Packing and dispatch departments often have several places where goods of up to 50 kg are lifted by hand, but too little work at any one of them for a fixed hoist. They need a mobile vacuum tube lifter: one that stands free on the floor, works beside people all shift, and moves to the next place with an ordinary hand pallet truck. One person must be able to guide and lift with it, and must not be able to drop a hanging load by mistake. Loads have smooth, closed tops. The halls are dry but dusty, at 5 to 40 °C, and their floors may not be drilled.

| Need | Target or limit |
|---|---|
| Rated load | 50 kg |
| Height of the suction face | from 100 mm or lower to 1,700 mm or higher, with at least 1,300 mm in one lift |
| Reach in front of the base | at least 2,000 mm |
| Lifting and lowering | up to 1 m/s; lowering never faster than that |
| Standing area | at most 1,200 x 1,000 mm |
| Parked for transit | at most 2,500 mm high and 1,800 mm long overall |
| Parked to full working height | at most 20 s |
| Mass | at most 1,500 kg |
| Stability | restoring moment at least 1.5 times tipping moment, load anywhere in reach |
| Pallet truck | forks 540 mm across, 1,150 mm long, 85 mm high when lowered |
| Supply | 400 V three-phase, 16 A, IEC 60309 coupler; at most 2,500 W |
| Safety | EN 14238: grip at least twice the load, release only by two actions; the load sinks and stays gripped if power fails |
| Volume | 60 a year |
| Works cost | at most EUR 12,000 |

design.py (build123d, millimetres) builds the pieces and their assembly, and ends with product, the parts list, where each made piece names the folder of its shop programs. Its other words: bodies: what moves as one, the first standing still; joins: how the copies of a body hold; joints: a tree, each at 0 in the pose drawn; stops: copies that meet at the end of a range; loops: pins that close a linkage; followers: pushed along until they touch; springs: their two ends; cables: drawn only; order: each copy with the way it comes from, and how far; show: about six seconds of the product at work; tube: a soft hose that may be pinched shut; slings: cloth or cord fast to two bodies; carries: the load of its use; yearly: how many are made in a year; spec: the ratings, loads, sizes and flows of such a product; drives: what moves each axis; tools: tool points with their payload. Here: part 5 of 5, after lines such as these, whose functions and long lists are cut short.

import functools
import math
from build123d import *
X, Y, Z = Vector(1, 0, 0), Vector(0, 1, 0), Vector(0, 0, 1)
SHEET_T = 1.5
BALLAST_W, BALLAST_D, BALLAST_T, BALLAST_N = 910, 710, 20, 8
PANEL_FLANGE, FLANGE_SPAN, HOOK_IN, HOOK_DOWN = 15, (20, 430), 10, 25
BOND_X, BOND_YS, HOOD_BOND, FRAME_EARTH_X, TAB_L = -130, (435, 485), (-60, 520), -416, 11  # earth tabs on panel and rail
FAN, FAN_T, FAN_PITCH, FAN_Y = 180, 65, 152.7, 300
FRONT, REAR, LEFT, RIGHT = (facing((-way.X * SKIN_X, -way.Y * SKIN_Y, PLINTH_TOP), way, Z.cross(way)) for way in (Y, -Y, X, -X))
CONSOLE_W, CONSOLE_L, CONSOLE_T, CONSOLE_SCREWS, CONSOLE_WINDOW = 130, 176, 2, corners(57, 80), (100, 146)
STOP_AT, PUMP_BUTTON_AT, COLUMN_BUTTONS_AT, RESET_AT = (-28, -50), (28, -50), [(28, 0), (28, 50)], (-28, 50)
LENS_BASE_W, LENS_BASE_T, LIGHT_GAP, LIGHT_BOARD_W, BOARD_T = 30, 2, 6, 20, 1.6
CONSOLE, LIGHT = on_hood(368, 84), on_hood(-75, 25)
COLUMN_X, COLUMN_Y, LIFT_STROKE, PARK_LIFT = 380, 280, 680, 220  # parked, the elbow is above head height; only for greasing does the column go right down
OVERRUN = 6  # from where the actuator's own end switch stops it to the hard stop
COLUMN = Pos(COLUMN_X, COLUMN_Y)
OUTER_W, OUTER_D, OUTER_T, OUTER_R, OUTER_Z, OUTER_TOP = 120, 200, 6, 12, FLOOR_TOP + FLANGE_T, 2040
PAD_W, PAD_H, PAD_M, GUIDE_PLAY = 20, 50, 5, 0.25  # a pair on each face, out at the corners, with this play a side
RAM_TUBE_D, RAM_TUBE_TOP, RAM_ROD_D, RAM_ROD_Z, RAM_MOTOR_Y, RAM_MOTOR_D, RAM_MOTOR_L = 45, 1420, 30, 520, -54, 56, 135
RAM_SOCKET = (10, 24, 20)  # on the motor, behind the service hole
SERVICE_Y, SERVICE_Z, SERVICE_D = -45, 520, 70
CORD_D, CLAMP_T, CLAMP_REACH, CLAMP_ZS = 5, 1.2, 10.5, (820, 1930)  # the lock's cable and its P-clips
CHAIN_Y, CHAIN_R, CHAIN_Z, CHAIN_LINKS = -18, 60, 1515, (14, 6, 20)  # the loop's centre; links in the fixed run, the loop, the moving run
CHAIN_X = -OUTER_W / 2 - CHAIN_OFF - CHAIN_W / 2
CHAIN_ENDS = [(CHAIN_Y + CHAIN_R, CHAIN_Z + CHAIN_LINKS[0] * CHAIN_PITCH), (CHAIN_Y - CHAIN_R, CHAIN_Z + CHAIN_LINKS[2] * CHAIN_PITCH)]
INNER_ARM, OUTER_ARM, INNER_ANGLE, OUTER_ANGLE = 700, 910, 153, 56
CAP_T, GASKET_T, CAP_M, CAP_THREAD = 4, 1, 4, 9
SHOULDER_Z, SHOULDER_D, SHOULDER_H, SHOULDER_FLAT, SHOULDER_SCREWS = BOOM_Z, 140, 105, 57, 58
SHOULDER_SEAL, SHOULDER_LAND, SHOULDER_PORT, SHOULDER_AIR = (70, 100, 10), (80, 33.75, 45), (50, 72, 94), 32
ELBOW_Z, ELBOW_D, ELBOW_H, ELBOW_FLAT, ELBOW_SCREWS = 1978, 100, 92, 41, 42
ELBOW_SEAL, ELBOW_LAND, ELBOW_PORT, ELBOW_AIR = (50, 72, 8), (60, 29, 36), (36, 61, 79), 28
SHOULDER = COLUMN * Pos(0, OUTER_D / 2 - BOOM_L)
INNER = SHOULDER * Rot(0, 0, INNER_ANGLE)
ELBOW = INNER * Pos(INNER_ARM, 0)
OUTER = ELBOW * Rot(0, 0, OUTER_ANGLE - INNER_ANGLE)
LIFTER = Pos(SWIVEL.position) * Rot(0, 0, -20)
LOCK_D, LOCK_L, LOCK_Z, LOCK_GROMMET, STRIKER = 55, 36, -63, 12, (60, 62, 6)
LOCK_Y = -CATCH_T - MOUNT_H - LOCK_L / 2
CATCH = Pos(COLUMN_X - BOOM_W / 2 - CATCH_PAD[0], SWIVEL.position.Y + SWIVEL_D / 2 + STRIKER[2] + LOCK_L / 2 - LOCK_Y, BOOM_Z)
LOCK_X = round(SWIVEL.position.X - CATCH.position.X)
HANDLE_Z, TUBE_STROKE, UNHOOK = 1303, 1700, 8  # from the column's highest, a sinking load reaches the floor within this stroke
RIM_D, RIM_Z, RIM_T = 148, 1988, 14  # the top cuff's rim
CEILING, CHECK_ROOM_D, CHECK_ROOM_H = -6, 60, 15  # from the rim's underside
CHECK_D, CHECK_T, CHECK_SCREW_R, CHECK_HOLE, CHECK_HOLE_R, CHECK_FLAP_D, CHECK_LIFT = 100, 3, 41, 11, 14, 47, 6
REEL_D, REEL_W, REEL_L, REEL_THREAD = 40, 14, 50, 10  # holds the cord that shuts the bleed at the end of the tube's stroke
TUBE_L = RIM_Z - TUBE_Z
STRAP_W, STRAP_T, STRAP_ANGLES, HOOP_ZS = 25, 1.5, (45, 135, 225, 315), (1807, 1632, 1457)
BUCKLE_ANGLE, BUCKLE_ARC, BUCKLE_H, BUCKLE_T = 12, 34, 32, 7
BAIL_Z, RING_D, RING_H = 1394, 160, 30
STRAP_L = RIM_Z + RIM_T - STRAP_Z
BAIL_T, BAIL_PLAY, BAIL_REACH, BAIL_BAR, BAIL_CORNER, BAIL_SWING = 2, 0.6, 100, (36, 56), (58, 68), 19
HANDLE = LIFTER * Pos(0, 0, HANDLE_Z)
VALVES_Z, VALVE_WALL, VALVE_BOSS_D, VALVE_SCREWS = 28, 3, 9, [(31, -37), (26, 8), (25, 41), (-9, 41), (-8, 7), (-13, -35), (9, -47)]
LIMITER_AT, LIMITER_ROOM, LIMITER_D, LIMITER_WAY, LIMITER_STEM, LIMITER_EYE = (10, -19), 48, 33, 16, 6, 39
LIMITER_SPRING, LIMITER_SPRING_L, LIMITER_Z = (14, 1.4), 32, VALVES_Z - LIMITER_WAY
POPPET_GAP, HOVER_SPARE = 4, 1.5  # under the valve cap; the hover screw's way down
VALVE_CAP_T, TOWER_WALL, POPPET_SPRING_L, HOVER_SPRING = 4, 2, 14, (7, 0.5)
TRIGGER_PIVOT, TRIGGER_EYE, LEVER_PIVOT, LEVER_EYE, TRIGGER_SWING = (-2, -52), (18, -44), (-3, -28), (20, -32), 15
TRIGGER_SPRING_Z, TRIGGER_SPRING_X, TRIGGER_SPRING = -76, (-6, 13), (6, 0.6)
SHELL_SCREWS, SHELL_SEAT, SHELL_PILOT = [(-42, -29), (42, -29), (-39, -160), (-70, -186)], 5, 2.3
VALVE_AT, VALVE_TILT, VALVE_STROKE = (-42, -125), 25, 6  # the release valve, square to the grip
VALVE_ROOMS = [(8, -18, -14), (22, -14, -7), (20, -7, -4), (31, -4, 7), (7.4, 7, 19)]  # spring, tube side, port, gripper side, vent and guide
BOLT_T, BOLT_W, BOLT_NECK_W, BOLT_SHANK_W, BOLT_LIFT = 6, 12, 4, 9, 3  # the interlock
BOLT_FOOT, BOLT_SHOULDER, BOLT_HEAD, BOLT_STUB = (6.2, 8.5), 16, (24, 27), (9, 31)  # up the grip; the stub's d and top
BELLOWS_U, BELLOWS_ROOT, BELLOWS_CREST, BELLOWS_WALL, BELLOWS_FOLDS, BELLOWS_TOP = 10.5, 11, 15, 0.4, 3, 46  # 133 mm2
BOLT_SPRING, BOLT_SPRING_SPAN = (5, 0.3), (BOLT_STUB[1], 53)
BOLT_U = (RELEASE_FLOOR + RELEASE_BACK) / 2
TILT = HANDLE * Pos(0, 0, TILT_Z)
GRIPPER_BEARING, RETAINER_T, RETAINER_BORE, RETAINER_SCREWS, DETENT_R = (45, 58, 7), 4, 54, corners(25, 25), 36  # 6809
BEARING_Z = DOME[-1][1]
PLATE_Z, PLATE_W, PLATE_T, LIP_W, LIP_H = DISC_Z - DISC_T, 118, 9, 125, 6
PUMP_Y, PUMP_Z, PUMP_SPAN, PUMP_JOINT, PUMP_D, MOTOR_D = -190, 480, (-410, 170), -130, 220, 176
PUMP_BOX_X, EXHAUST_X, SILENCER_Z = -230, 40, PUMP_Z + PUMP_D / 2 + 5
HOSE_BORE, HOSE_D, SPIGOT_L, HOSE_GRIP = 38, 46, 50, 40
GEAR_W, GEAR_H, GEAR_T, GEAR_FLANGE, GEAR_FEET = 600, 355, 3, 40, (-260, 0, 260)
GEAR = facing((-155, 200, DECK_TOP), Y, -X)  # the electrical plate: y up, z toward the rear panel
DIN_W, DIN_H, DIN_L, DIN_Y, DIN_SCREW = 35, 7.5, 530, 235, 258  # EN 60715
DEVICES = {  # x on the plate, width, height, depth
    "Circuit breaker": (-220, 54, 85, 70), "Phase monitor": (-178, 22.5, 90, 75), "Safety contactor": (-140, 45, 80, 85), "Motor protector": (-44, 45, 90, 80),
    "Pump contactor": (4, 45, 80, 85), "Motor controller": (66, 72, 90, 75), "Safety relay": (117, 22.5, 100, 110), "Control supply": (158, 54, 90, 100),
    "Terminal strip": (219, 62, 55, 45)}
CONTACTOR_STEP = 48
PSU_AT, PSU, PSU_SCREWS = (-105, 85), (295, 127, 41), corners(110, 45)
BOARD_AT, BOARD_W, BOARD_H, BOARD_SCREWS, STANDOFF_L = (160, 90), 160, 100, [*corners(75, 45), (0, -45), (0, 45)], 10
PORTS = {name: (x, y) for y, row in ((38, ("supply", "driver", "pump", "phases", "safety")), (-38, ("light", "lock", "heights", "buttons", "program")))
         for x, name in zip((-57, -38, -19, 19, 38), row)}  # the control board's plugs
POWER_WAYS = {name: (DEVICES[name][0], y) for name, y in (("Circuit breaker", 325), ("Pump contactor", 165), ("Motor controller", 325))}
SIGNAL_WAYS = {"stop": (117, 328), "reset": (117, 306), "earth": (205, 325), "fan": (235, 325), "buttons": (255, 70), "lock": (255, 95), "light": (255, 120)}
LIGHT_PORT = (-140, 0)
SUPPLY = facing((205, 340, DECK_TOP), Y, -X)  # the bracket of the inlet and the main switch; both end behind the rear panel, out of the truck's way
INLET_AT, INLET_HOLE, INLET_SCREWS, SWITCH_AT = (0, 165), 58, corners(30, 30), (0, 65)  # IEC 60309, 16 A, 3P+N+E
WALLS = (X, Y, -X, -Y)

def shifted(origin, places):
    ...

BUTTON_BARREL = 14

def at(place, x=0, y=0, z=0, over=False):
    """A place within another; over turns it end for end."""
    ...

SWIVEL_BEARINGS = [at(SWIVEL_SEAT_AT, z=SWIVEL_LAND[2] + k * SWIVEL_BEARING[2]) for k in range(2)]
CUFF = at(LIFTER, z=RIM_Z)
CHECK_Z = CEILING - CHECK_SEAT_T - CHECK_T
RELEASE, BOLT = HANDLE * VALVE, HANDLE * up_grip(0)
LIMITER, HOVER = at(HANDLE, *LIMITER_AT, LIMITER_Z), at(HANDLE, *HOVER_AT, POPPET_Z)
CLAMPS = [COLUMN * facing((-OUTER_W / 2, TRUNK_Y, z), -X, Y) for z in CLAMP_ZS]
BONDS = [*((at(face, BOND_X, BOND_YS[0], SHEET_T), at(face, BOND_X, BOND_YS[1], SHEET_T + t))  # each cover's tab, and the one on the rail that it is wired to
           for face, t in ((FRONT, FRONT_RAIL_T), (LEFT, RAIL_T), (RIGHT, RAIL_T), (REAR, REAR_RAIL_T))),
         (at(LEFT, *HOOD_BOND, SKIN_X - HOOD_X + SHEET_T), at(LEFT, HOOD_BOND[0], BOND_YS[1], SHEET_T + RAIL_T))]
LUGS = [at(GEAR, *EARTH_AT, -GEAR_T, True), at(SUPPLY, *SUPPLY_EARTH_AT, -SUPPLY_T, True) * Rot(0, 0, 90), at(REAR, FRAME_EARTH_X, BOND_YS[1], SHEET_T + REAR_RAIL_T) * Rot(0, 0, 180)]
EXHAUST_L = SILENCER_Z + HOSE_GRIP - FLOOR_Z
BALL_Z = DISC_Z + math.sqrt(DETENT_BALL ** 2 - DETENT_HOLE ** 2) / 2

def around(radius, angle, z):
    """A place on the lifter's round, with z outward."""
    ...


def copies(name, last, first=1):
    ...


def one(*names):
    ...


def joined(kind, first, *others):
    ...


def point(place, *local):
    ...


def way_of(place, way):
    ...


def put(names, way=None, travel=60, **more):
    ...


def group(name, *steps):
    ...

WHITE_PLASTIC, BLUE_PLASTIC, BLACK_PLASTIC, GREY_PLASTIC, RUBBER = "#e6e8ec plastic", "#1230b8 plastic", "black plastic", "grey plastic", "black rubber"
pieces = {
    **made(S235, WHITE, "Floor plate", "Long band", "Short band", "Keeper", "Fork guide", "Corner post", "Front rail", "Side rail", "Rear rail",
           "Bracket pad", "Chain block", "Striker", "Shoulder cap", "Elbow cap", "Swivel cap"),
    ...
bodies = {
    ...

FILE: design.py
    "outer arm": [*one("Elbow hub", "Elbow shield", "Elbow nut", "Outer arm", "Riser", "Gauge plug", "Head tube", "Swivel housing", "Striker", "Swivel seal", "Swivel gasket", "Swivel cap"),
                  *copies("Elbow cone", 2), *copies("Swivel outer ring", 2), *copies("Cap screw", 12, 9)],
    "tube top": [*one("Top cuff", "Swivel circlip", "Check seat", "Check plate", "Cord reel", "Reel screw", "Tube clip", "Net ring"),
                 *copies("Check screw", 6), *copies("Net hoop", 3), *copies("Net buckle", 3),
                 *(c for name in ("Swivel inner ring", "Bail washer", "Bail screw", "Bail insert") for c in copies(name, 2)),
                 *(c for name in ("Net strap", "Ring screw", "Strap washer", "Strap screw") for c in copies(name, 4))],
    "check flap": one("Check flap"),
    "bail": one("Bail"),
    "handle": [*one("Valve body", "Valve gasket", "Valve cap", "Lift tube", "Sleeve", "Sink screw", "Hover screw", "Duct seal", "Front shell", "Rear shell", "Palm pad",
                    "Trigger spring", "Release spring", "Interlock spring", "Interlock bellows", "Limiter spring", "Hover spring"), "Tube clip-2",
               *copies("Valve screw", len(VALVE_SCREWS)), *copies("Parking pin", 2), *copies("Shell screw", len(SHELL_SCREWS)), *copies("Lever pin", 2), *copies("Tilt seal", 2)],
    "limiter": one("Limiter"),
    "hover valve": one("Poppet"),
    "trigger": one("Trigger"),
    "link": ["Trigger link-1", *copies("Link pin", 2)],
    "valve lever": one("Valve lever", "Bleed pad"),
    "release": one("Release button", "Release disc"),
    "interlock": one("Interlock bolt"),
    "yoke": [*one("Yoke", "Tilt pin", "Tilt pin seal", "Axle plate", "Gripper outer ring", "Gripper seal", "Retainer", "Detent"), *copies("Axle screw", 2),
             *copies("Retainer washer", 4), *copies("Retainer screw", 4)],
    "detent": one("Detent ball"),
    "gripper": [*one("Gripper spindle", "Gripper inner ring", "Gripper circlip", "Gripper plate", "Coupling seal", "Lip", "Screen"),
                *copies("Coupling insert", 2), *copies("Coupling latch", 2)],
}

joins = [
    # MAG fillet welds, stitched on the base; TIG on the hood. On the jib the tubes' ends are bevelled and welded right through, tight all round, and the toes are ground
    *joined("weld", "Floor plate-1", *copies("Long band", 2), *copies("Short band", 2), *copies("Keeper", 4), *copies("Fork guide", 2)),
    *(pair for band in copies("Long band", 2) for pair in joined("weld", band, *copies("Short band", 2))),
    *joined("weld", "Short band-1", *copies("Corner post", 2)), *joined("weld", "Short band-2", *copies("Corner post", 4, 3)),
    *joined("weld", "Side rail-1", *copies("Corner post", 2)), *joined("weld", "Side rail-2", *copies("Corner post", 4, 3)),
    *joined("weld", "Front rail-1", "Corner post-1", "Corner post-3"), *joined("weld", "Rear rail-1", "Corner post-2", "Corner post-4"),
    *joined("weld", "Hood top-1", "Hood left-1", "Hood right-1"),
    *(pair for k, rail in enumerate(("Side rail-1", "Side rail-2", "Rear rail-1")) for pair in joined("weld", rail, *copies("Rail nut", 3 * k + 3, 3 * k + 1))),
    *([name, f"Earth tab-{k}", "weld"] for k, name in enumerate([*one("Front panel", "Left panel", "Right panel", "Rear panel", "Hood left", "Front rail"),
                                                                  *copies("Side rail", 2), *one("Rear rail", "Side rail")], 1)),
    *joined("weld", "Outer column-1", "Column flange-1", *copies("Stop boss", 4)), *joined("weld", "Left guard-1", "Right guard-1"),
    *joined("weld", "Boom-1", *one("Slide pipe", "Inner column", "Boom cap", "Shoulder housing", "Chain block"), *copies("Bracket pad", 3)),
    *joined("weld", "Inner arm-1", "Shoulder hub-1", "Elbow housing-1"),
    *joined("weld", "Outer arm-1", "Elbow hub-1", "Riser-1"), *joined("weld", "Head tube-1", "Riser-1", "Swivel housing-1"), *joined("weld", "Swivel housing-1", "Striker-1"),
    *([f"{side} panel-1", f"{side} lining-1", "glue"] for side in ("Front", "Left", "Right", "Rear")),
    *joined("glue", "Outer column-1", "Trunking-1"), *joined("glue", "Foot block-1", "Stand pipe-1"), *joined("glue", "Slide pipe-1", "Seal bush-1"),
    *joined("glue", "Actuator rod-1", "Rod guide-1"), *joined("glue", "Electrical plate-1", "Cover seal-1"),
    *joined("glue", "Valve body-1", *copies("Parking pin", 2)), *joined("glue", "Trigger link-1", *copies("Link pin", 2)), *joined("glue", "Valve lever-1", "Bleed pad-1"),
    *(pair for half in one("Left guard", "Right guard") for pair in joined("glue", half, "Head buffer-1", "Arm buffer-1")),
    *joined("glue", "Parking bracket-1", *copies("Edge buffer", 2)),
    *joined("glue", "Rear shell-1", "Palm pad-1"), *joined("glue", "Gripper plate-1", "Screen-1"),
    *joined("glue", "Rear shell-1", "Front shell-1"), *joined("glue", "Interlock bellows-1", "Rear shell-1", "Interlock bolt-1"),
    *joined("glue", "Retainer-1", "Detent-1"), *([f"Coupling insert-{k}", f"Coupling latch-{k}", "glue"] for k in (1, 2)),
    *([f"Stop boss-{k}", f"Stop screw-{k}", "glue"] for k in range(1, 5)),
    *joined("press", "Hood left-1", *copies("Hood nut", 2)), *joined("press", "Hood right-1", *copies("Hood nut", 4, 3)),
    *joined("press", "Electrical plate-1", *copies("Standoff", 6), *copies("Plate nut", 6), "Plate earth nut-1"),
    *joined("press", "Net ring-1", *copies("Bail insert", 2)), *joined("press", "Gripper plate-1", *copies("Coupling insert", 2)),  # set hot
    *joined("press", "Shoulder housing-1", *copies("Shoulder cup", 2), "Shoulder seal-1"), *joined("press", "Elbow housing-1", *copies("Elbow cup", 2), "Elbow seal-1"),
    *joined("press", "Swivel housing-1", *copies("Swivel outer ring", 2), "Swivel seal-1"),
    *joined("press", "Foot block-1", "Foot pin-1"),
    *(pair for k in (1, 2, 3) for pair in joined("snap", f"Block pin-{k}", f"Block circlip-{k}", f"Block circlip-{k + 3}")),
    *joined("snap", "Actuator pin-1", *copies("Pin circlip", 2)), *joined("snap", "Top cuff-1", "Swivel circlip-1"),
    *joined("snap", "Gripper spindle-1", "Gripper circlip-1"),
    *joined("snap", "Device rail-1", *one(*DEVICES), "Safety contactor-2"),
    # The hoses are pushed on their spigots, and only the clips make them grip
    *joined("press", "Column hose-1", "Hose nipple-1", "Filter-1"), *joined("press", "Pump hose-1", "Filter-1", "Pump-1"), *joined("press", "Exhaust hose-1", "Silencer-1"),
    *joined("clamp", "Column hose-1", *copies("Hose clip", 2)), *joined("clamp", "Pump hose-1", *copies("Hose clip", 4, 3)), *joined("clamp", "Exhaust hose-1", "Hose clip-5"),
    *joined("clamp", "Tube clip-1", "Lift tube-1", "Top cuff-1"), *joined("clamp", "Tube clip-2", "Lift tube-1", "Valve body-1"),  # through the tube's wall
    *joined("tie", "Sleeve-1", "Lift tube-1", *copies("Tube clip", 2)),  # a hook-and-loop band at each end
    *(pair for k in (1, 2, 3) for pair in joined("sew", f"Net hoop-{k}", f"Net buckle-{k}", *copies("Net strap", 4))),
]


def joint(name, kind, on, moves, place, way, span=None, **more):
    return {"name": name, "type": kind, "on": on, "moves": moves, "at": point(place), "axis": way_of(place, way), **({"range": list(span)} if span else {}), **more}


def in_handle(x, z):
    return at(HANDLE, x, 0, z)


UNHOOKED = {"lift": PARK_LIFT, "bail": BAIL_SWING, "tube": 100}  # the lifter comes off its parking hooks before the jib swings
STRAIGHT_OUT = 270 - INNER_ANGLE
HOVER_WAY, REEL_NOZZLE = POPPET_GAP - GASKET_T, at(CUFF, z=CHECK_Z - REEL_L)
# Shoulder and elbow turn all round; where the jib is stretched far enough to reach the column, the slew guard's buffers stop it
joints = [
    joint("lift", "slide", "frame", "column", at(COLUMN, z=OUTER_TOP), Z, (-OVERRUN, LIFT_STROKE + OVERRUN)),
    joint("shoulder", "hinge", "column", "inner arm", at(SHOULDER, z=SHOULDER_Z + SHOULDER_LAND[2]), Z, after={**UNHOOKED, "elbow": -20}),
    joint("elbow", "hinge", "inner arm", "outer arm", at(ELBOW, z=ELBOW_Z + ELBOW_LAND[2]), Z, after={**UNHOOKED, "shoulder": STRAIGHT_OUT}),
    joint("swivel", "hinge", "outer arm", "tube top", SWIVEL_BEARINGS[1], Z, after=UNHOOKED),
    joint("check", "slide", "tube top", "check flap", at(CUFF, z=CEILING), Z, (0, CHECK_LIFT), holds_by="load"),
    joint("bail", "hinge", "tube top", "bail", at(LIFTER, z=BAIL_Z), -X, (0, BAIL_SWING), holds_by=["Bail washer-1", "Bail-1"], after={"tube": -UNHOOK}),
    # The handle hangs on the lift tube alone, which vacuum shortens
    joint("tube", "cord", "tube top", "handle", REEL_NOZZLE, -Z, (-UNHOOK, TUBE_STROKE), flexes="Lift tube-1",
          after={"bail": BAIL_SWING, "lift": LIFT_STROKE, "shoulder": STRAIGHT_OUT, "swivel": -STRAIGHT_OUT}),
    joint("trigger", "hinge", "handle", "trigger", in_handle(*TRIGGER_PIVOT), Y, (0, TRIGGER_SWING)),
    joint("link", "hinge", "trigger", "link", in_handle(*TRIGGER_EYE), Y),
    joint("bleed", "hinge", "handle", "valve lever", in_handle(*LEVER_PIVOT), Y),
    joint("limiter", "slide", "handle", "limiter", LIMITER, Z, (0, LIMITER_WAY), holds_by="load"),
    joint("hover", "slide", "handle", "hover valve", HOVER, Z, (0, HOVER_WAY), holds_by="load"),
    joint("interlock", "slide", "handle", "interlock", at(BOLT, BOLT_U - BELLOWS_U, 0, BOLT_SHOULDER), Z, (0, BOLT_LIFT), holds_by="load"),
    joint("release", "slide", "handle", "release", RELEASE, -Z, (0, VALVE_STROKE)),
    joint("tilt", "hinge", "handle", "yoke", TILT, -Y, (0, 90), holds_by="load"),
    joint("gripper", "hinge", "yoke", "gripper", at(TILT, z=BEARING_Z), Z),
    joint("detent", "slide", "yoke", "detent", at(TILT, DETENT_R, 0, BALL_Z), Z, (0, 1.4)),
]


def lead(d, *corners, body="frame"):
    """The way of a cable along straight runs, with a bend of three diameters' radius at each corner."""
    places = [Vector(p) for p in corners]
    ways = [(b - a).normalized() for a, b in zip(places, places[1:])]
    through = [(places[0], ways[0])]
    for corner, before, after in zip(places[1:], ways, ways[1:]):
        reach = 3 * d * math.tan(math.radians(before.get_angle(after)) / 2)
        through += [(corner - before * reach, before), (corner + after * reach, after)]
    return [[body, [round(v, 2) for v in place], [round(v, 4) for v in way]] for place, way in (*through, (places[-1], ways[-1]))]


def cable(d, *corners, finish="grey plastic"):
    return {"d": d, "finish": finish, "through": lead(d, *corners)}


def level(place, z):
    return Vector(place.X, place.Y, z)


def on_gear(*places):
    return [at(GEAR, *place).position for place in places]


def terminal(name, y, x=0, out=20):
    """A wire that leaves a unit on the rail and runs up or down to that height on the plate."""
    middle, _, high, _ = DEVICES[name]
    return on_gear((middle + x, DIN_Y + math.copysign(high / 2, y - DIN_Y), out), (middle + x, y, out))


def bridge(d, y, out, a, b):
    """Joins two units on the rail, each given as (name, x)."""
    return cable(d, *terminal(a[0], y, a[1], out), *terminal(b[0], y, b[1], out)[::-1])


def plug(name, out):
    """The last corner before one of the control board's plugs, and that plug."""
    x, y = shifted(BOARD_AT, [PORTS[name]])[0]
    return on_gear((x, y, out), (x, y, STANDOFF_L - GEAR_T + BOARD_T))


def to_board(d, port, name, x, out):
    start, turn = terminal(name, BELOW, x, out)
    corner, end = plug(port, out)
    return cable(d, start, turn, level(corner, turn.Z), corner, end)


def supply_terminal(y, out):
    x = PSU_AT[0] - PSU[0] / 2 + 9
    return on_gear((x, PSU_AT[1] + y, out), (x, PSU_AT[1] + y, PSU[2] / 2))


def way_in(place, before, z):
    """A cable comes level at that height, and goes straight up or down to stand before its grommet."""
    foot = at(GEAR, *place, -before).position
    return level(foot, z), foot


def from_hood(start, z):
    below = at(start, z=-25).position
    return start.position, below, level(below, z)


def contacts(place):
    return at(CONSOLE, *place, CONSOLE_T - BUTTON_BARREL - 33)


def to_unit(name, way, out):
    return terminal(name, way[1], way[0] - DEVICES[name][0], out)[::-1]


def to_plug(name, out):
    return *on_gear((*SIGNAL_WAYS[name], out)), *plug(name, out)


INLET_BACK, SWITCH_BACK = at(SUPPLY, *INLET_AT, -35).position, at(SUPPLY, *SWITCH_AT, -BUTTON_BARREL - 40).position
EARTH_END, BRACKET_EARTH, FRAME_EARTH = (at(lug, -16, 0, 2.4).position for lug in LUGS)
PUMP_BOX, RAM_PLUG = Vector(PUMP_BOX_X, PUMP_Y + 48, PUMP_Z + 110), at(COLUMN, -RAM_MOTOR_D / 2 - RAM_SOCKET[0], SERVICE_Y, SERVICE_Z).position
MAINS_WAY, PUMP_WAY, RAM_WAY = POWER_WAYS.values()
MAINS_IN, EARTH_IN = way_in(MAINS_WAY, 60, SWITCH_BACK.Z), way_in(SIGNAL_WAYS["earth"], 30, FRAME_EARTH.Z)
PUMP_IN, RAM_IN = way_in(PUMP_WAY, 60, PUMP_BOX.Z), way_in(RAM_WAY, 90, SERVICE_Z)
TRUNK, EARTH_COLOUR = at(CLAMPS[0], z=CORD_D / 2 + CLAMP_T).position, "#9bc22b plastic"
CHAIN_IN, CHAIN_OUT = (at(COLUMN, CHAIN_X, y, z).position for y, z in CHAIN_ENDS)
LOCK_TOP, FAN_LEAD = at(CATCH, LOCK_X, LOCK_Y, LOCK_Z + LOCK_D / 2).position, at(RIGHT, 0, FAN_Y + FAN / 2 - 0.5, FAN_T - 6).position
LIGHT_PLUG = at(LIGHT, *LIGHT_PORT, -SHEET_T - LENS_BASE_T - LIGHT_GAP - BOARD_T)
BUTTON_BACKS = [at(CONSOLE, x, y, -35) for x, y in (PUMP_BUTTON_AT, *COLUMN_BUTTONS_AT)]
ABOVE, BELOW, LANE = 305, 168, 795  # heights at which the cables run: on the plate over and under the rail, and under the hood

# Mains, 400 V 16 A: from the inlet through the main switch to the circuit breaker, which feeds the phase monitor, the control supply and two safety contactors in series.
# Behind those hang both drives. Pump, 3.4 A: motor protector, pump contactor, 7 x 1.5 mm2 with its thermostat.
# Column: power supply 24 V 40 A, and the motor controller, which ramps the motor, limits it to 25 A (5000 N), lifts its brake by an output of its own
# and reads its potentiometer; one cable, 2 x 4 and 5 x 0.5 mm2, to the actuator's plug. The actuator's own end switches cut its motor.
# Stop button: two channels to the safety relay, which alone feeds the safety contactors' coils and watches their mirror contacts; the reset button starts it again.
# Control supply, 24 V 4 A, fused on the terminal strip: safety relay, control board (1 A) and fan (1 A).
# Control board: asks the motor controller to raise or lower, and switches the pump contactor, the parking lock's release, and the light with its buzzer;
# reads the buttons, the phase monitor, the safety relay, the motor controller's three height outputs and the lock's sensor.
# Earth: from the inlet to the electrical plate and the supply bracket, from the terminal strip to the frame, and from there to each cover.
cables = [
    cable(9, INLET_BACK, INLET_BACK - 65 * Y, SWITCH_BACK - 46 * Y, SWITCH_BACK),
    cable(9, SWITCH_BACK - 14 * X, Vector(SWITCH_BACK.X - 14, MAINS_IN[0].Y, SWITCH_BACK.Z), *MAINS_IN, *to_unit("Circuit breaker", MAINS_WAY, 42)),
    cable(3, INLET_BACK + Vector(14, 0, -14), Vector(INLET_BACK.X + 14, EARTH_END.Y, INLET_BACK.Z - 14), Vector(INLET_BACK.X + 14, EARTH_END.Y, EARTH_END.Z), EARTH_END,
          finish=EARTH_COLOUR),
    cable(3, level(BRACKET_EARTH, INLET_BACK.Z - INLET_HOLE / 2 + 1), BRACKET_EARTH, finish=EARTH_COLOUR),
    cable(3, FRAME_EARTH, Vector(EARTH_IN[0].X, FRAME_EARTH.Y, FRAME_EARTH.Z), *EARTH_IN, *to_unit("Terminal strip", SIGNAL_WAYS["earth"], 12), finish=EARTH_COLOUR),
    *(cable(3, at(cover, z=TAB_L).position, at(cover, z=70).position, level(at(cover, z=70).position, rail.position.Z), at(rail, z=TAB_L).position, finish=EARTH_COLOUR)
      for cover, rail in BONDS),
    bridge(4, BELOW, 12, ("Circuit breaker", 12), ("Phase monitor", 0)),
    bridge(5, BELOW - 14, 45, ("Circuit breaker", -18), ("Control supply", 0)),
    bridge(6, BELOW, 26, ("Circuit breaker", 0), ("Safety contactor", 0)),
    bridge(6, ABOVE, 26, ("Safety contactor", 0), ("Safety contactor", CONTACTOR_STEP)),
    bridge(6, BELOW, 26, ("Safety contactor", CONTACTOR_STEP), ("Motor protector", 0)),
    bridge(6, ABOVE, 26, ("Motor protector", 0), ("Pump contactor", 0)),
    cable(9, PUMP_BOX, Vector(PUMP_BOX.X, PUMP_IN[0].Y, PUMP_BOX.Z), *PUMP_IN, *to_unit("Pump contactor", PUMP_WAY, 36)),
    cable(6, *terminal("Safety contactor", PSU_AT[1] + 30, CONTACTOR_STEP - 12, 54), *supply_terminal(30, 54)),
    cable(7, *terminal("Motor controller", PSU_AT[1] - 30, -24, 47), *supply_terminal(-30, 47)),
    cable(9, RAM_PLUG, RAM_PLUG - 70 * X, Vector(RAM_PLUG.X - 70, RAM_IN[0].Y, SERVICE_Z), *RAM_IN, *to_unit("Motor controller", RAM_WAY, 42), finish=BLACK_PLASTIC),
    bridge(5, ABOVE, 26, ("Control supply", 0), ("Terminal strip", -24)),
    bridge(4, ABOVE - 5, 12, ("Terminal strip", 0), ("Safety relay", 7)),
    bridge(4, BELOW + 2, 56, ("Safety relay", -7), ("Safety contactor", CONTACTOR_STEP + 15)),
    bridge(4, ABOVE, 48, ("Safety contactor", 0), ("Safety contactor", CONTACTOR_STEP)),
    cable(5, *from_hood(contacts(STOP_AT), LANE + 25), *way_in(SIGNAL_WAYS["stop"], 30, LANE + 25), *to_unit("Safety relay", SIGNAL_WAYS["stop"], 60)),
    cable(4, *from_hood(contacts(RESET_AT), LANE + 35), *way_in(SIGNAL_WAYS["reset"], 45, LANE + 35), *to_unit("Safety relay", SIGNAL_WAYS["reset"], 36)),
    cable(4, FAN_LEAD, level(FAN_LEAD, LANE - 60), *way_in(SIGNAL_WAYS["fan"], 45, LANE - 60), *to_unit("Terminal strip", SIGNAL_WAYS["fan"], 20), finish=BLACK_PLASTIC),
    to_board(5, "supply", "Terminal strip", 0, 28), to_board(4, "driver", "Motor controller", 0, 36), to_board(4, "heights", "Motor controller", 20, 49),
    to_board(4, "pump", "Pump contactor", 15, 44), to_board(4, "phases", "Phase monitor", 6, 50), to_board(4, "safety", "Safety relay", 5, 68),
    *(cable(4, at(a, y=19).position, at(b, y=-19).position) for a, b in zip(BUTTON_BACKS, BUTTON_BACKS[1:])),
    cable(5, *from_hood(contacts(COLUMN_BUTTONS_AT[0]), LANE + 12), *way_in(SIGNAL_WAYS["buttons"], 70, LANE + 12), *to_plug("buttons", 60)),
    cable(4, *from_hood(LIGHT_PLUG, LANE + 55), *way_in(SIGNAL_WAYS["light"], 30, LANE + 55), *to_plug("light", 90)),
    {"d": CORD_D, "finish": BLACK_PLASTIC, "through": [
        *lead(CORD_D, *(*way_in(SIGNAL_WAYS["lock"], 50, LANE), *to_plug("lock", 78))[::-1], level(TRUNK, LANE), level(TRUNK, CHAIN_IN.Z + 60), CHAIN_IN + 60 * Z, level(CHAIN_IN, CHAIN_Z)),
        ["frame", point(COLUMN, CHAIN_X, CHAIN_Y, CHAIN_Z - CHAIN_R), [0, -1, 0]], ["frame", list(level(CHAIN_OUT, CHAIN_Z)), [0, 0, 1]],
        *lead(CORD_D, CHAIN_OUT, CHAIN_OUT + 55 * Z, CHAIN_OUT + Vector(0, -45, 55), CHAIN_OUT + Vector(0, -90, 10), level(LOCK_TOP, CHAIN_OUT.Z + 10), LOCK_TOP, body="column")]},
    # The reel's cord, inside the lift tube. It is all out at 1660 of the stroke; its elastic tail then pulls the limiter shut by 1700, and the hose is taut only at 1750
    {"d": 2, "finish": RUBBER, "through": [["tube top", point(REEL_NOZZLE), [0, 0, -1]], ["limiter", point(LIMITER, 0, 0, LIMITER_EYE + 4), [0, 0, -1]]]},
    {"d": 1, "finish": RUBBER, "through": [["tube top", point(REEL_NOZZLE), [0, 0, -1]], ["handle", point(HANDLE, 0, 0, VALVES_Z + GASKET_T + VALVE_CAP_T), [0, 0, -1]]]},
]


def panel_in(name, face):
    """A panel is hooked behind the plinth, then swung upright."""
    return {"put": [name], "turn": {"at": point(face), "axis": way_of(face, X), "angle": -4}, "path": [[0, 0, HOOK_DOWN + 2], way_of(face, -80 * Z)]}


def pivot_in(name, arm, screws):
    """Bearings and seal go into the housing; the arm's pin slides in from below by hand, and the nut sets the play."""
    return [put([f"{name} cup-1", f"{name} cone-1"], -Z), put(f"{name} seal-1", -Z), put(arm, -Z, 120), put([f"{name} cup-2", f"{name} cone-2"], Z, 80),
            put(f"{name} shield-1", Z), put(f"{name} nut-1", Z), put(f"{name} gasket-1", Z), put(f"{name} cap-1", Z), put(screws, Z)]


def each_way(name, ways, count=1, travel=60, after=0):
    return [put(copies(name, after + (k + 1) * count, after + k * count + 1), way, travel) for k, way in enumerate(ways)]


OUT, HOOD_UP = [way_of(around(0, angle, 0), Z) for angle in STRAP_ANGLES], way_of(CONSOLE, Z)
HOOD_DOWN, AHEAD, BACK, NEAR, FAR = way_of(CONSOLE, -Z), *(way_of(HANDLE, way) for way in (X, -X, -Y, Y))
order = [
    put("Floor plate-1"), *each_way("Short band", (-X, X)), *each_way("Long band", (-Y, Y)), put(copies("Fork guide", 2), -Z), put([*copies("Keeper", 4), *copies("Corner post", 4)], Z, 110),
    put([*copies("Side rail", 2), "Front rail-1", "Rear rail-1"], Z, 80), *each_way("Rail nut", (X, -X, -Y), 3),
    *(put(f"Earth tab-{k}", way) for k, way in enumerate((Y, X, -X, -Y, X), 6)), put("Earth lug-3", -Y), put("Earth washer-3", -Y), put("Frame earth screw-1", -Y),
    *(step for k in range(1, 5) for step in (group(f"foot {k}", put(f"Foot pad-{k}"), put(f"Foot stud-{k}", Z), put(f"Foot nut-{k}", Z, 90), put(f"Foot washer-{k}", Z, 90)),
                                             put(f"@foot {k}", -Z, 80))),
    put(copies("Lashing eye", 4), -Z),
    group("outer column", put("Column flange-1"), put("Outer column-1", Z), *each_way("Stop boss", (X, Y, X, Y))),
    put("@outer column", path=[[0, 0, 60], [-60, -20, 0], [0, 0, 620]]), put(copies("Flange bolt", 8), path=[[0, 0, 100], [0, -400, 0], [-100, 0, 0], [0, 0, 700]]),
    *(put(name, path=[[0, 0, 200], [0, 0, 2000]]) for name in (*copies("Ballast plate", BALLAST_N), "Deck plate-1")),
    put(copies("Ballast washer", 4), Z), put(copies("Ballast bolt", 4), Z, 220),
    group("column drive", put("Foot block-1"), put("Stand pipe-1", Z), put(one("Actuator", "Actuator rod", "Actuator motor"), Z),
          put("Foot pin-1", X, 120), put("Rod guide-1", Z)),
    group("mast", put("Boom-1"), put("Slide pipe-1", -Z), put("Boom cap-1", Y), put("Shoulder housing-1", -Y),
          put([*copies("Bracket pad", 2), "Chain block-1"], -X), put("Bracket pad-3", X),
          group("bush", put("Seal bush-1"), put("Pipe seal-1", -Z, 20)), put("Inner column-1", -Z, 1450), put("@bush", -Z, 100),
          *each_way("Guide shim", WALLS, 2, after=8),
          *each_way("Guide shoe", WALLS, 2), *each_way("Shoe sleeve", WALLS, 4), *each_way("Shoe washer", WALLS, 4), *each_way("Shoe screw", WALLS, 4), put("@column drive", -Z, 1500),
          put("Actuator pin-1", X, 100), *each_way("Pin circlip", (-X, X))),
    put("Block pin-1", -X, 150), put("@mast", Z, 1750), put(copies("Block pin", 3, 2), -X, 150), *each_way("Block circlip", (-X, X), 3, 15), *each_way("Block screw", (-X, X)),
    *each_way("Stop screw", (X, Y, X, Y), travel=22),
    *(put(copies(name, 2 * k, 2 * k - 1), path=[[0, 0, PAD_H + 2], list(60 * way)]) for name in ("Guide shim", "Guide pad") for k, way in enumerate(WALLS, 1)),
    *each_way("Pad screw", WALLS, 4), *each_way("Grease nipple", WALLS, 2, 20), *each_way("Grease nipple", WALLS, 4, 20, after=8), *each_way("Hatch plug", (X, X, Y), travel=20),
    *each_way("Wiper", (Y, -Y), travel=110), *each_way("Wiper clamp", (Y, -Y), travel=110), put(copies("Wiper screw", 8), Z, 10),
    put("Hose nipple-1", -Y), put("Service grommet-1", -X), put("Trunking-1", -X),
    put([*copies("Chain spacer", 2), *copies("Cable clamp", 2)], -X), put(copies("Cable clamp screw", 2), -X),
    put("Energy chain-1", -X), put([*copies("Lower chain screw", 2), *copies("Upper chain screw", 2)], -X),
    group("guard", put("Left guard-1"), put("Right guard-1", X), put(one("Head buffer", "Arm buffer"), -Y, 250)), put("@guard", path=[[0, -250, 0], [0, 0, -300]]),
    put([*copies("Long guard spacer", 4), *copies("Short guard spacer", 4)], Z, 100), put(copies("Long guard screw", 4), -X, 80), put(copies("Short guard screw", 4), X),
    put(copies("Pump mount", 4), Z), put("Column hose-1", -Y), put(copies("Hose clip", 2), -Y, 240), put("Filter-1", -Y, 320), put(copies("Deck screw", 3), Z),
    put("Pump hose-1", -X), put(copies("Hose clip", 4, 3), -X, 120), put(one("Pump", "Pump motor"), path=[[-HOSE_GRIP - 5, 0, 0], [0, 0, 450]]), put(copies("Pump screw", 4), Z),
    group("exhaust", put("Silencer-1"), put("Exhaust hose-1", -Z), put("Hose clip-5", -Z, EXHAUST_L)), put("@exhaust", Z, 650),
    group("electrics", put("Electrical plate-1"), put([*copies("Standoff", 6), *copies("Plate nut", 6)], -Y),
          put([*one("Plate earth nut", "Cover seal", "Device rail"), *copies("Power grommet", 3), *copies("Signal grommet", 7)], Y), put(copies("Rail screw", 2), Y),
          put([*one(*DEVICES), "Safety contactor-2"], Y), put("Power supply-1", Y), put(copies("Power supply screw", 4), -Y),
          put("Control board-1", Y), put(copies("Board screw", 6), Y), put("Earth lug-1", -Y), put("Earth washer-1", -Y), put("Plate earth screw-1", -Y),
          put("Electrical cover-1", Y, 140), put(copies("Cover screw", 4), Y)),
    put("@electrics", Z, 450), put(copies("Deck screw", 6, 4), Z),
    group("supply", put("Supply bracket-1"), put("Mains inlet-1", Y), put(copies("Inlet screw", 4), Y), put(copies("Inlet nut", 4), -Y),
          put("Earth lug-2", -Y), put("Earth washer-2", -Y), put("Bracket earth screw-1", -Y), put("Earth nut-1", Y),
          put("Main switch knob-1", Y), put("Button nut-6", -Y), put("Main switch-1", -Y)),
    put("@supply", Y, 120), put(copies("Deck screw", 8, 7), Z, 30),
    group("inner arm", put("Inner arm-1"), put("Shoulder hub-1", way_of(INNER, -X)), put("Elbow housing-1", way_of(INNER, X)), put("Drain screw-1", way_of(INNER, -X))),
    *pivot_in("Shoulder", "@inner arm", copies("Cap screw", 4)),
    group("outer arm", put("Outer arm-1"), put("Elbow hub-1", way_of(OUTER, -X)), put("Riser-1", Z), put("Head tube-1", way_of(OUTER, X)), put("Swivel housing-1", way_of(OUTER, X)),
          put("Striker-1", Y), put("Gauge plug-1", way_of(OUTER, -X))),
    *pivot_in("Elbow", "@outer arm", copies("Cap screw", 8, 5)),
    put("Swivel seal-1", -Z), *(put([f"Swivel outer ring-{k}", f"Swivel inner ring-{k}"], Z) for k in (1, 2)),
    group("hood left", put("Hood left-1"), put(copies("Hood nut", 2), path=[[0, 0, 10], [40, 0, 0]]), put("Earth tab-5", X)),
    group("hood right", put("Hood right-1"), put(copies("Hood nut", 4, 3), path=[[0, 0, 10], [-40, 0, 0]])),
    group("hood", put("Hood top-1"), put("@hood left", -X), put("@hood right", X),
          group("console", put("Console-1"), put("Stop legend-1", HOOD_UP), put([*one("Stop button", "Pump button"), *copies("Push button", 3)], HOOD_UP),
                put(copies("Button nut", 5), HOOD_DOWN), put([*one("Stop contacts", "Pump contacts"), *copies("Button contacts", 3)], HOOD_DOWN)),
          put("@console", HOOD_UP), put(copies("Console screw", 4), HOOD_UP), put(copies("Console nut", 4), HOOD_DOWN),
          put("Light frame-1", HOOD_UP), put(copies("Light screw", 2), HOOD_UP), put("Light lens-1", HOOD_DOWN), put(copies("Light spacer", 2), HOOD_DOWN),
          put("Light board-1", HOOD_DOWN), put(copies("Light nut", 2), HOOD_DOWN)),
    *(group(f"{side} panel", put(f"{side} panel-1"), put([f"{side} lining-1", f"Earth tab-{k}"], way)) for side, k, way in (("Left", 2, X), ("Rear", 4, -Y))),
    group("Right panel", put("Right panel-1"), put(["Right lining-1", "Earth tab-3"], -X), put("Fan-1", -X, 80), put(copies("Fan screw", 4), X), put(copies("Fan nut", 4), -X, 80)),
    group("Front panel", put("Front panel-1"), put(["Front lining-1", "Earth tab-1"], Y), put(copies("Latch", 3), -Y), put(copies("Latch nut", 3), Y)),
    panel_in("@Front panel", FRONT), put(copies("Latch cam", 3), path=[[0, 50, 0], [0, 0, 120]]),
    put("@hood", path=[[0, 0, 30], [0, -250, 0], [0, 0, 100], [0, -600, 0]]),
    put(copies("Hood screw", 2), path=[[0, 0, -80], [-60, 0, 0]]), put(copies("Hood screw", 4, 3), path=[[0, 0, -80], [60, 0, 0]]),
    panel_in("@Left panel", LEFT), panel_in("@Right panel", RIGHT), panel_in("@Rear panel", REAR), *each_way("Panel screw", (-X, X, Y), 3),

    group("levers", put("Trigger-1"), put("Trigger link-1", AHEAD, 20), put("Link pin-1", NEAR), put("Valve lever-1", Z, 20), put("Link pin-2", NEAR), put("Bleed pad-1", Z)),
    group("release", put("Release button-1"), put("Release disc-1", way_of(RELEASE, -Z), 20)),
    group("valve body", put("Valve body-1"), put("Sink screw-1", NEAR), put("Hover screw-1", -Z), put(one("Limiter", "Poppet"), Z), put(one("Limiter spring", "Hover spring", "Valve gasket"), Z),
          put("Valve cap-1", Z), put(copies("Valve screw", len(VALVE_SCREWS)), Z), put("Duct seal-1", -Z, 15), put("@levers", -Z)),
    group("interlock", put("Interlock bolt-1"), put("Interlock bellows-1", way_of(BOLT, Z), 20), put("Interlock spring-1", way_of(BOLT, Z), 30)),
    group("spindle", put("Gripper spindle-1"), put("Retainer-1", Z), put(one("Gripper outer ring", "Gripper inner ring"), Z), put("Gripper circlip-1", Z), put(one("Detent", "Detent ball"), Z),
          put("Coupling seal-1", -Z, 15)),
    group("yoke", put("Yoke-1"), put("Gripper seal-1", -Z, 20), put("@spindle", -Z), put(copies("Retainer washer", 4), Z), put(copies("Retainer screw", 4), Z)),
    group("tilt pin", put("Tilt pin-1"), put("Tilt pin seal-1", FAR, 20), put("Axle plate-1", -Z, 20)),
    group("gripper", put("Gripper plate-1"), *each_way("Coupling insert", (NEAR, FAR)), put("Screen-1", -Z), put("Lip-1", -Z, 20)),
    group("tube", put("Lift tube-1"), put("Sleeve-1", Z, TUBE_L)),
    group("handle", put("Rear shell-1"), put(copies("Lever pin", 2), NEAR), put("@valve body", NEAR), put("Trigger spring-1", NEAR), put("@release", NEAR),
          put("Release spring-1", NEAR), put("@interlock", NEAR), put("Front shell-1", NEAR), put(copies("Shell screw", len(SHELL_SCREWS)), NEAR), put("Palm pad-1", BACK),
          *each_way("Tilt seal", (NEAR, FAR)), put("@yoke", -Z), put("@tilt pin", FAR, 90), put(copies("Axle screw", 2), FAR),
          put("@gripper", -Z), *each_way("Coupling latch", (NEAR, FAR))),
    group("net", put("Net ring-1"), *each_way("Bail insert", (AHEAD, BACK)), put("Bail-1", path=[[0, 0, 140], way_of(HANDLE, -200 * Y)]),
          put(copies("Bail washer", 2), Z, 20), *each_way("Bail screw", (AHEAD, BACK)),
          put(copies("Net strap", 4), Z), *each_way("Ring screw", OUT, travel=15), put(copies("Net hoop", 3), Z, STRAP_L),
          put(copies("Net buckle", 3), way_of(around(0, BUCKLE_ANGLE, 0), Z))),
    group("check plate", put("Check plate-1"), put("Cord reel-1", -Z), put("Reel screw-1", Z)),
    group("lifter", put("Top cuff-1"), put("Check flap-1", -Z), put("Check seat-1", -Z), put("@check plate", -Z), put(copies("Check screw", 6), -Z), put("@tube", -Z, 80),
          put("Tube clip-1", in_place="opened"), put("@net", -Z, TUBE_L + 2 * RIM_T), *each_way("Strap washer", OUT, travel=15), *each_way("Strap screw", OUT, travel=15),
          put("@handle", -Z, 80), put("Tube clip-2", in_place="opened"), *each_way("Parking pin", (AHEAD, BACK))),
    put("@lifter", path=[[0, 0, -40], way_of(OUTER, 250 * Y)]),
    put("Swivel circlip-1", Z), put("Swivel gasket-1", Z), put("Swivel cap-1", Z), put(copies("Cap screw", 12, 9), Z),
    group("catch", put("Parking bracket-1"), put("Lock grommet-1", Z), put(one("Lock mount", "Bumper"), -Y), put(copies("Bumper screw", 2), Y), put("Parking lock-1", -Y),
          *each_way("Edge buffer", (-X, X))),
    put("@catch", -X, 120), put(copies("Bracket screw", 4), -X),
]

product = {
    "name": "Mobile vacuum tube lifter 50 kg",
    "yearly": 60,
    "pieces": pieces,
    "bodies": bodies,
    "joins": joins,
    "joints": joints,
    "stops": [{"joint": "lift", "at": -OVERRUN, "between": ["Guide shoe-2", "Stop screw-1"]}, {"joint": "lift", "at": LIFT_STROKE + OVERRUN, "between": ["Guide shoe-2", "Stop screw-3"]},
              {"joint": "trigger", "at": 0, "between": ["Bleed pad-1", "Valve body-1"]}, {"joint": "trigger", "at": TRIGGER_SWING, "between": ["Trigger-1", "Rear shell-1"]},
              {"joint": "bail", "at": 0, "between": ["Bail-1", "Net ring-1"]},
              {"joint": "limiter", "at": 0, "between": ["Limiter-1", "Valve body-1"]}, {"joint": "limiter", "at": LIMITER_WAY, "between": ["Limiter-1", "Valve gasket-1"]},
              {"joint": "hover", "at": 0, "between": ["Poppet-1", "Hover screw-1"]}, {"joint": "hover", "at": HOVER_WAY, "between": ["Poppet-1", "Valve gasket-1"]},
              *({"joint": "interlock", "at": end, "between": ["Interlock bolt-1", "Rear shell-1"]} for end in (0, BOLT_LIFT))],
    "loops": [{"between": ["link", "valve lever"], "at": point(in_handle(*LEVER_EYE)), "axis": FAR}],
    "followers": [{"joint": "detent", "between": ["Detent ball-1", "Gripper spindle-1"], "toward": -1}],
    "springs": [{"copy": "Trigger spring-1", "from": ["handle", point(in_handle(TRIGGER_SPRING_X[0], TRIGGER_SPRING_Z))],
                 "to": ["trigger", point(in_handle(TRIGGER_SPRING_X[1], TRIGGER_SPRING_Z))]},
                {"copy": "Release spring-1", "from": ["handle", point(RELEASE, 0, 0, VALVE_ROOMS[0][1])], "to": ["release", point(RELEASE)]},
                {"copy": "Interlock spring-1", "from": ["interlock", point(BOLT, 0, 0, BOLT_SPRING_SPAN[0])], "to": ["handle", point(BOLT, 0, 0, BOLT_SPRING_SPAN[1])]},
                *({"copy": copy, "from": [body, point(place)], "to": ["handle", point(place, 0, 0, length)]}
                  for copy, body, place, length in (("Limiter spring-1", "limiter", LIMITER, LIMITER_SPRING_L), ("Hover spring-1", "hover valve", HOVER, POPPET_SPRING_L)))],
    "slings": [["Lift tube-1", "tube top", "handle"], ["Sleeve-1", "tube top", "handle"], ["Energy chain-1", "frame", "column"], ["Interlock bellows-1", "handle", "interlock"]],
    "cables": cables,
    # At full height, with 50 kg at full reach and the arms at 45 degrees, the actuator lifts 1470 N of weight
    # against 1260 N of friction in the greased pads (0.15), 670 apart, and 1680 N when their grease is spent (0.2); run dry (0.3), they take all that it is rated for.
    "drives": [{"joint": "lift", "by": ["Actuator-1", "Actuator rod-1"], "rated": 4000, "peak": 5000, "speed": 55, "brake": True},
               {"joint": "tube", "by": ["Top cuff-1", "Lift tube-1"], "rated": 620, "peak": 680, "speed": 1000}],  # 113 cm2 at 550 and 600 mbar of vacuum
    "tools": [{"on": "Gripper plate-1", "at": point(TILT, 0, 0, PLATE_Z - PLATE_T - LIP_H), "payload_kg": 50}],
    "carries": [{"on": ["Top cuff-1"], "newtons": 530}],  # 50 kg and the handle, as the lift tube hangs them on the jib
    "order": order,
    "show": [{"move": {"lift": LIFT_STROKE, "check": CHECK_LIFT, "tube": -UNHOOK}, "seconds": 1.2}, {"move": {"bail": BAIL_SWING}, "seconds": 0.3},
             {"move": {"shoulder": 25, "swivel": -25, "tube": 100}, "seconds": 0.5}, {"move": {"shoulder": 70, "elbow": 150, "swivel": -220, "tube": 200}, "seconds": 1.1},
             {"move": {"tube": 1400, "trigger": TRIGGER_SWING}, "seconds": 1}, {"move": {"tube": 500, "trigger": 0, "hover": HOVER_WAY, "interlock": BOLT_LIFT}, "seconds": 0.8},
             {"move": {"shoulder": 170, "elbow": 60, "swivel": -230, "gripper": 90}, "seconds": 1.5},
             {"move": {"tube": 1000, "trigger": TRIGGER_SWING, "limiter": 9}, "seconds": 0.7}, {"move": {"limiter": 0, "hover": 0, "interlock": 0}, "seconds": 0.2},
             {"move": {"release": VALVE_STROKE}, "seconds": 0.2}, {"move": {"release": 0, "tube": 900}, "seconds": 0.2},
             {"move": {"trigger": 0, "tube": 400, "tilt": 90}, "seconds": 0.8}],
    "spec": {"size": [1030, None, 2210], "grams": 1300000, "volts": 400, "watts": 2500,
             "flows": [{"of": "air", "bar": 0.6, "in": point(TILT, 0, 0, PLATE_Z - 4), "out": [PUMP_SPAN[1] + 20, PUMP_Y, PUMP_Z], "open": {"check": CHECK_LIFT, "hover": HOVER_WAY},
                        "shut": {"check": CHECK_LIFT, "hover": HOVER_WAY, "release": VALVE_STROKE}, "bore": 6}]},
}
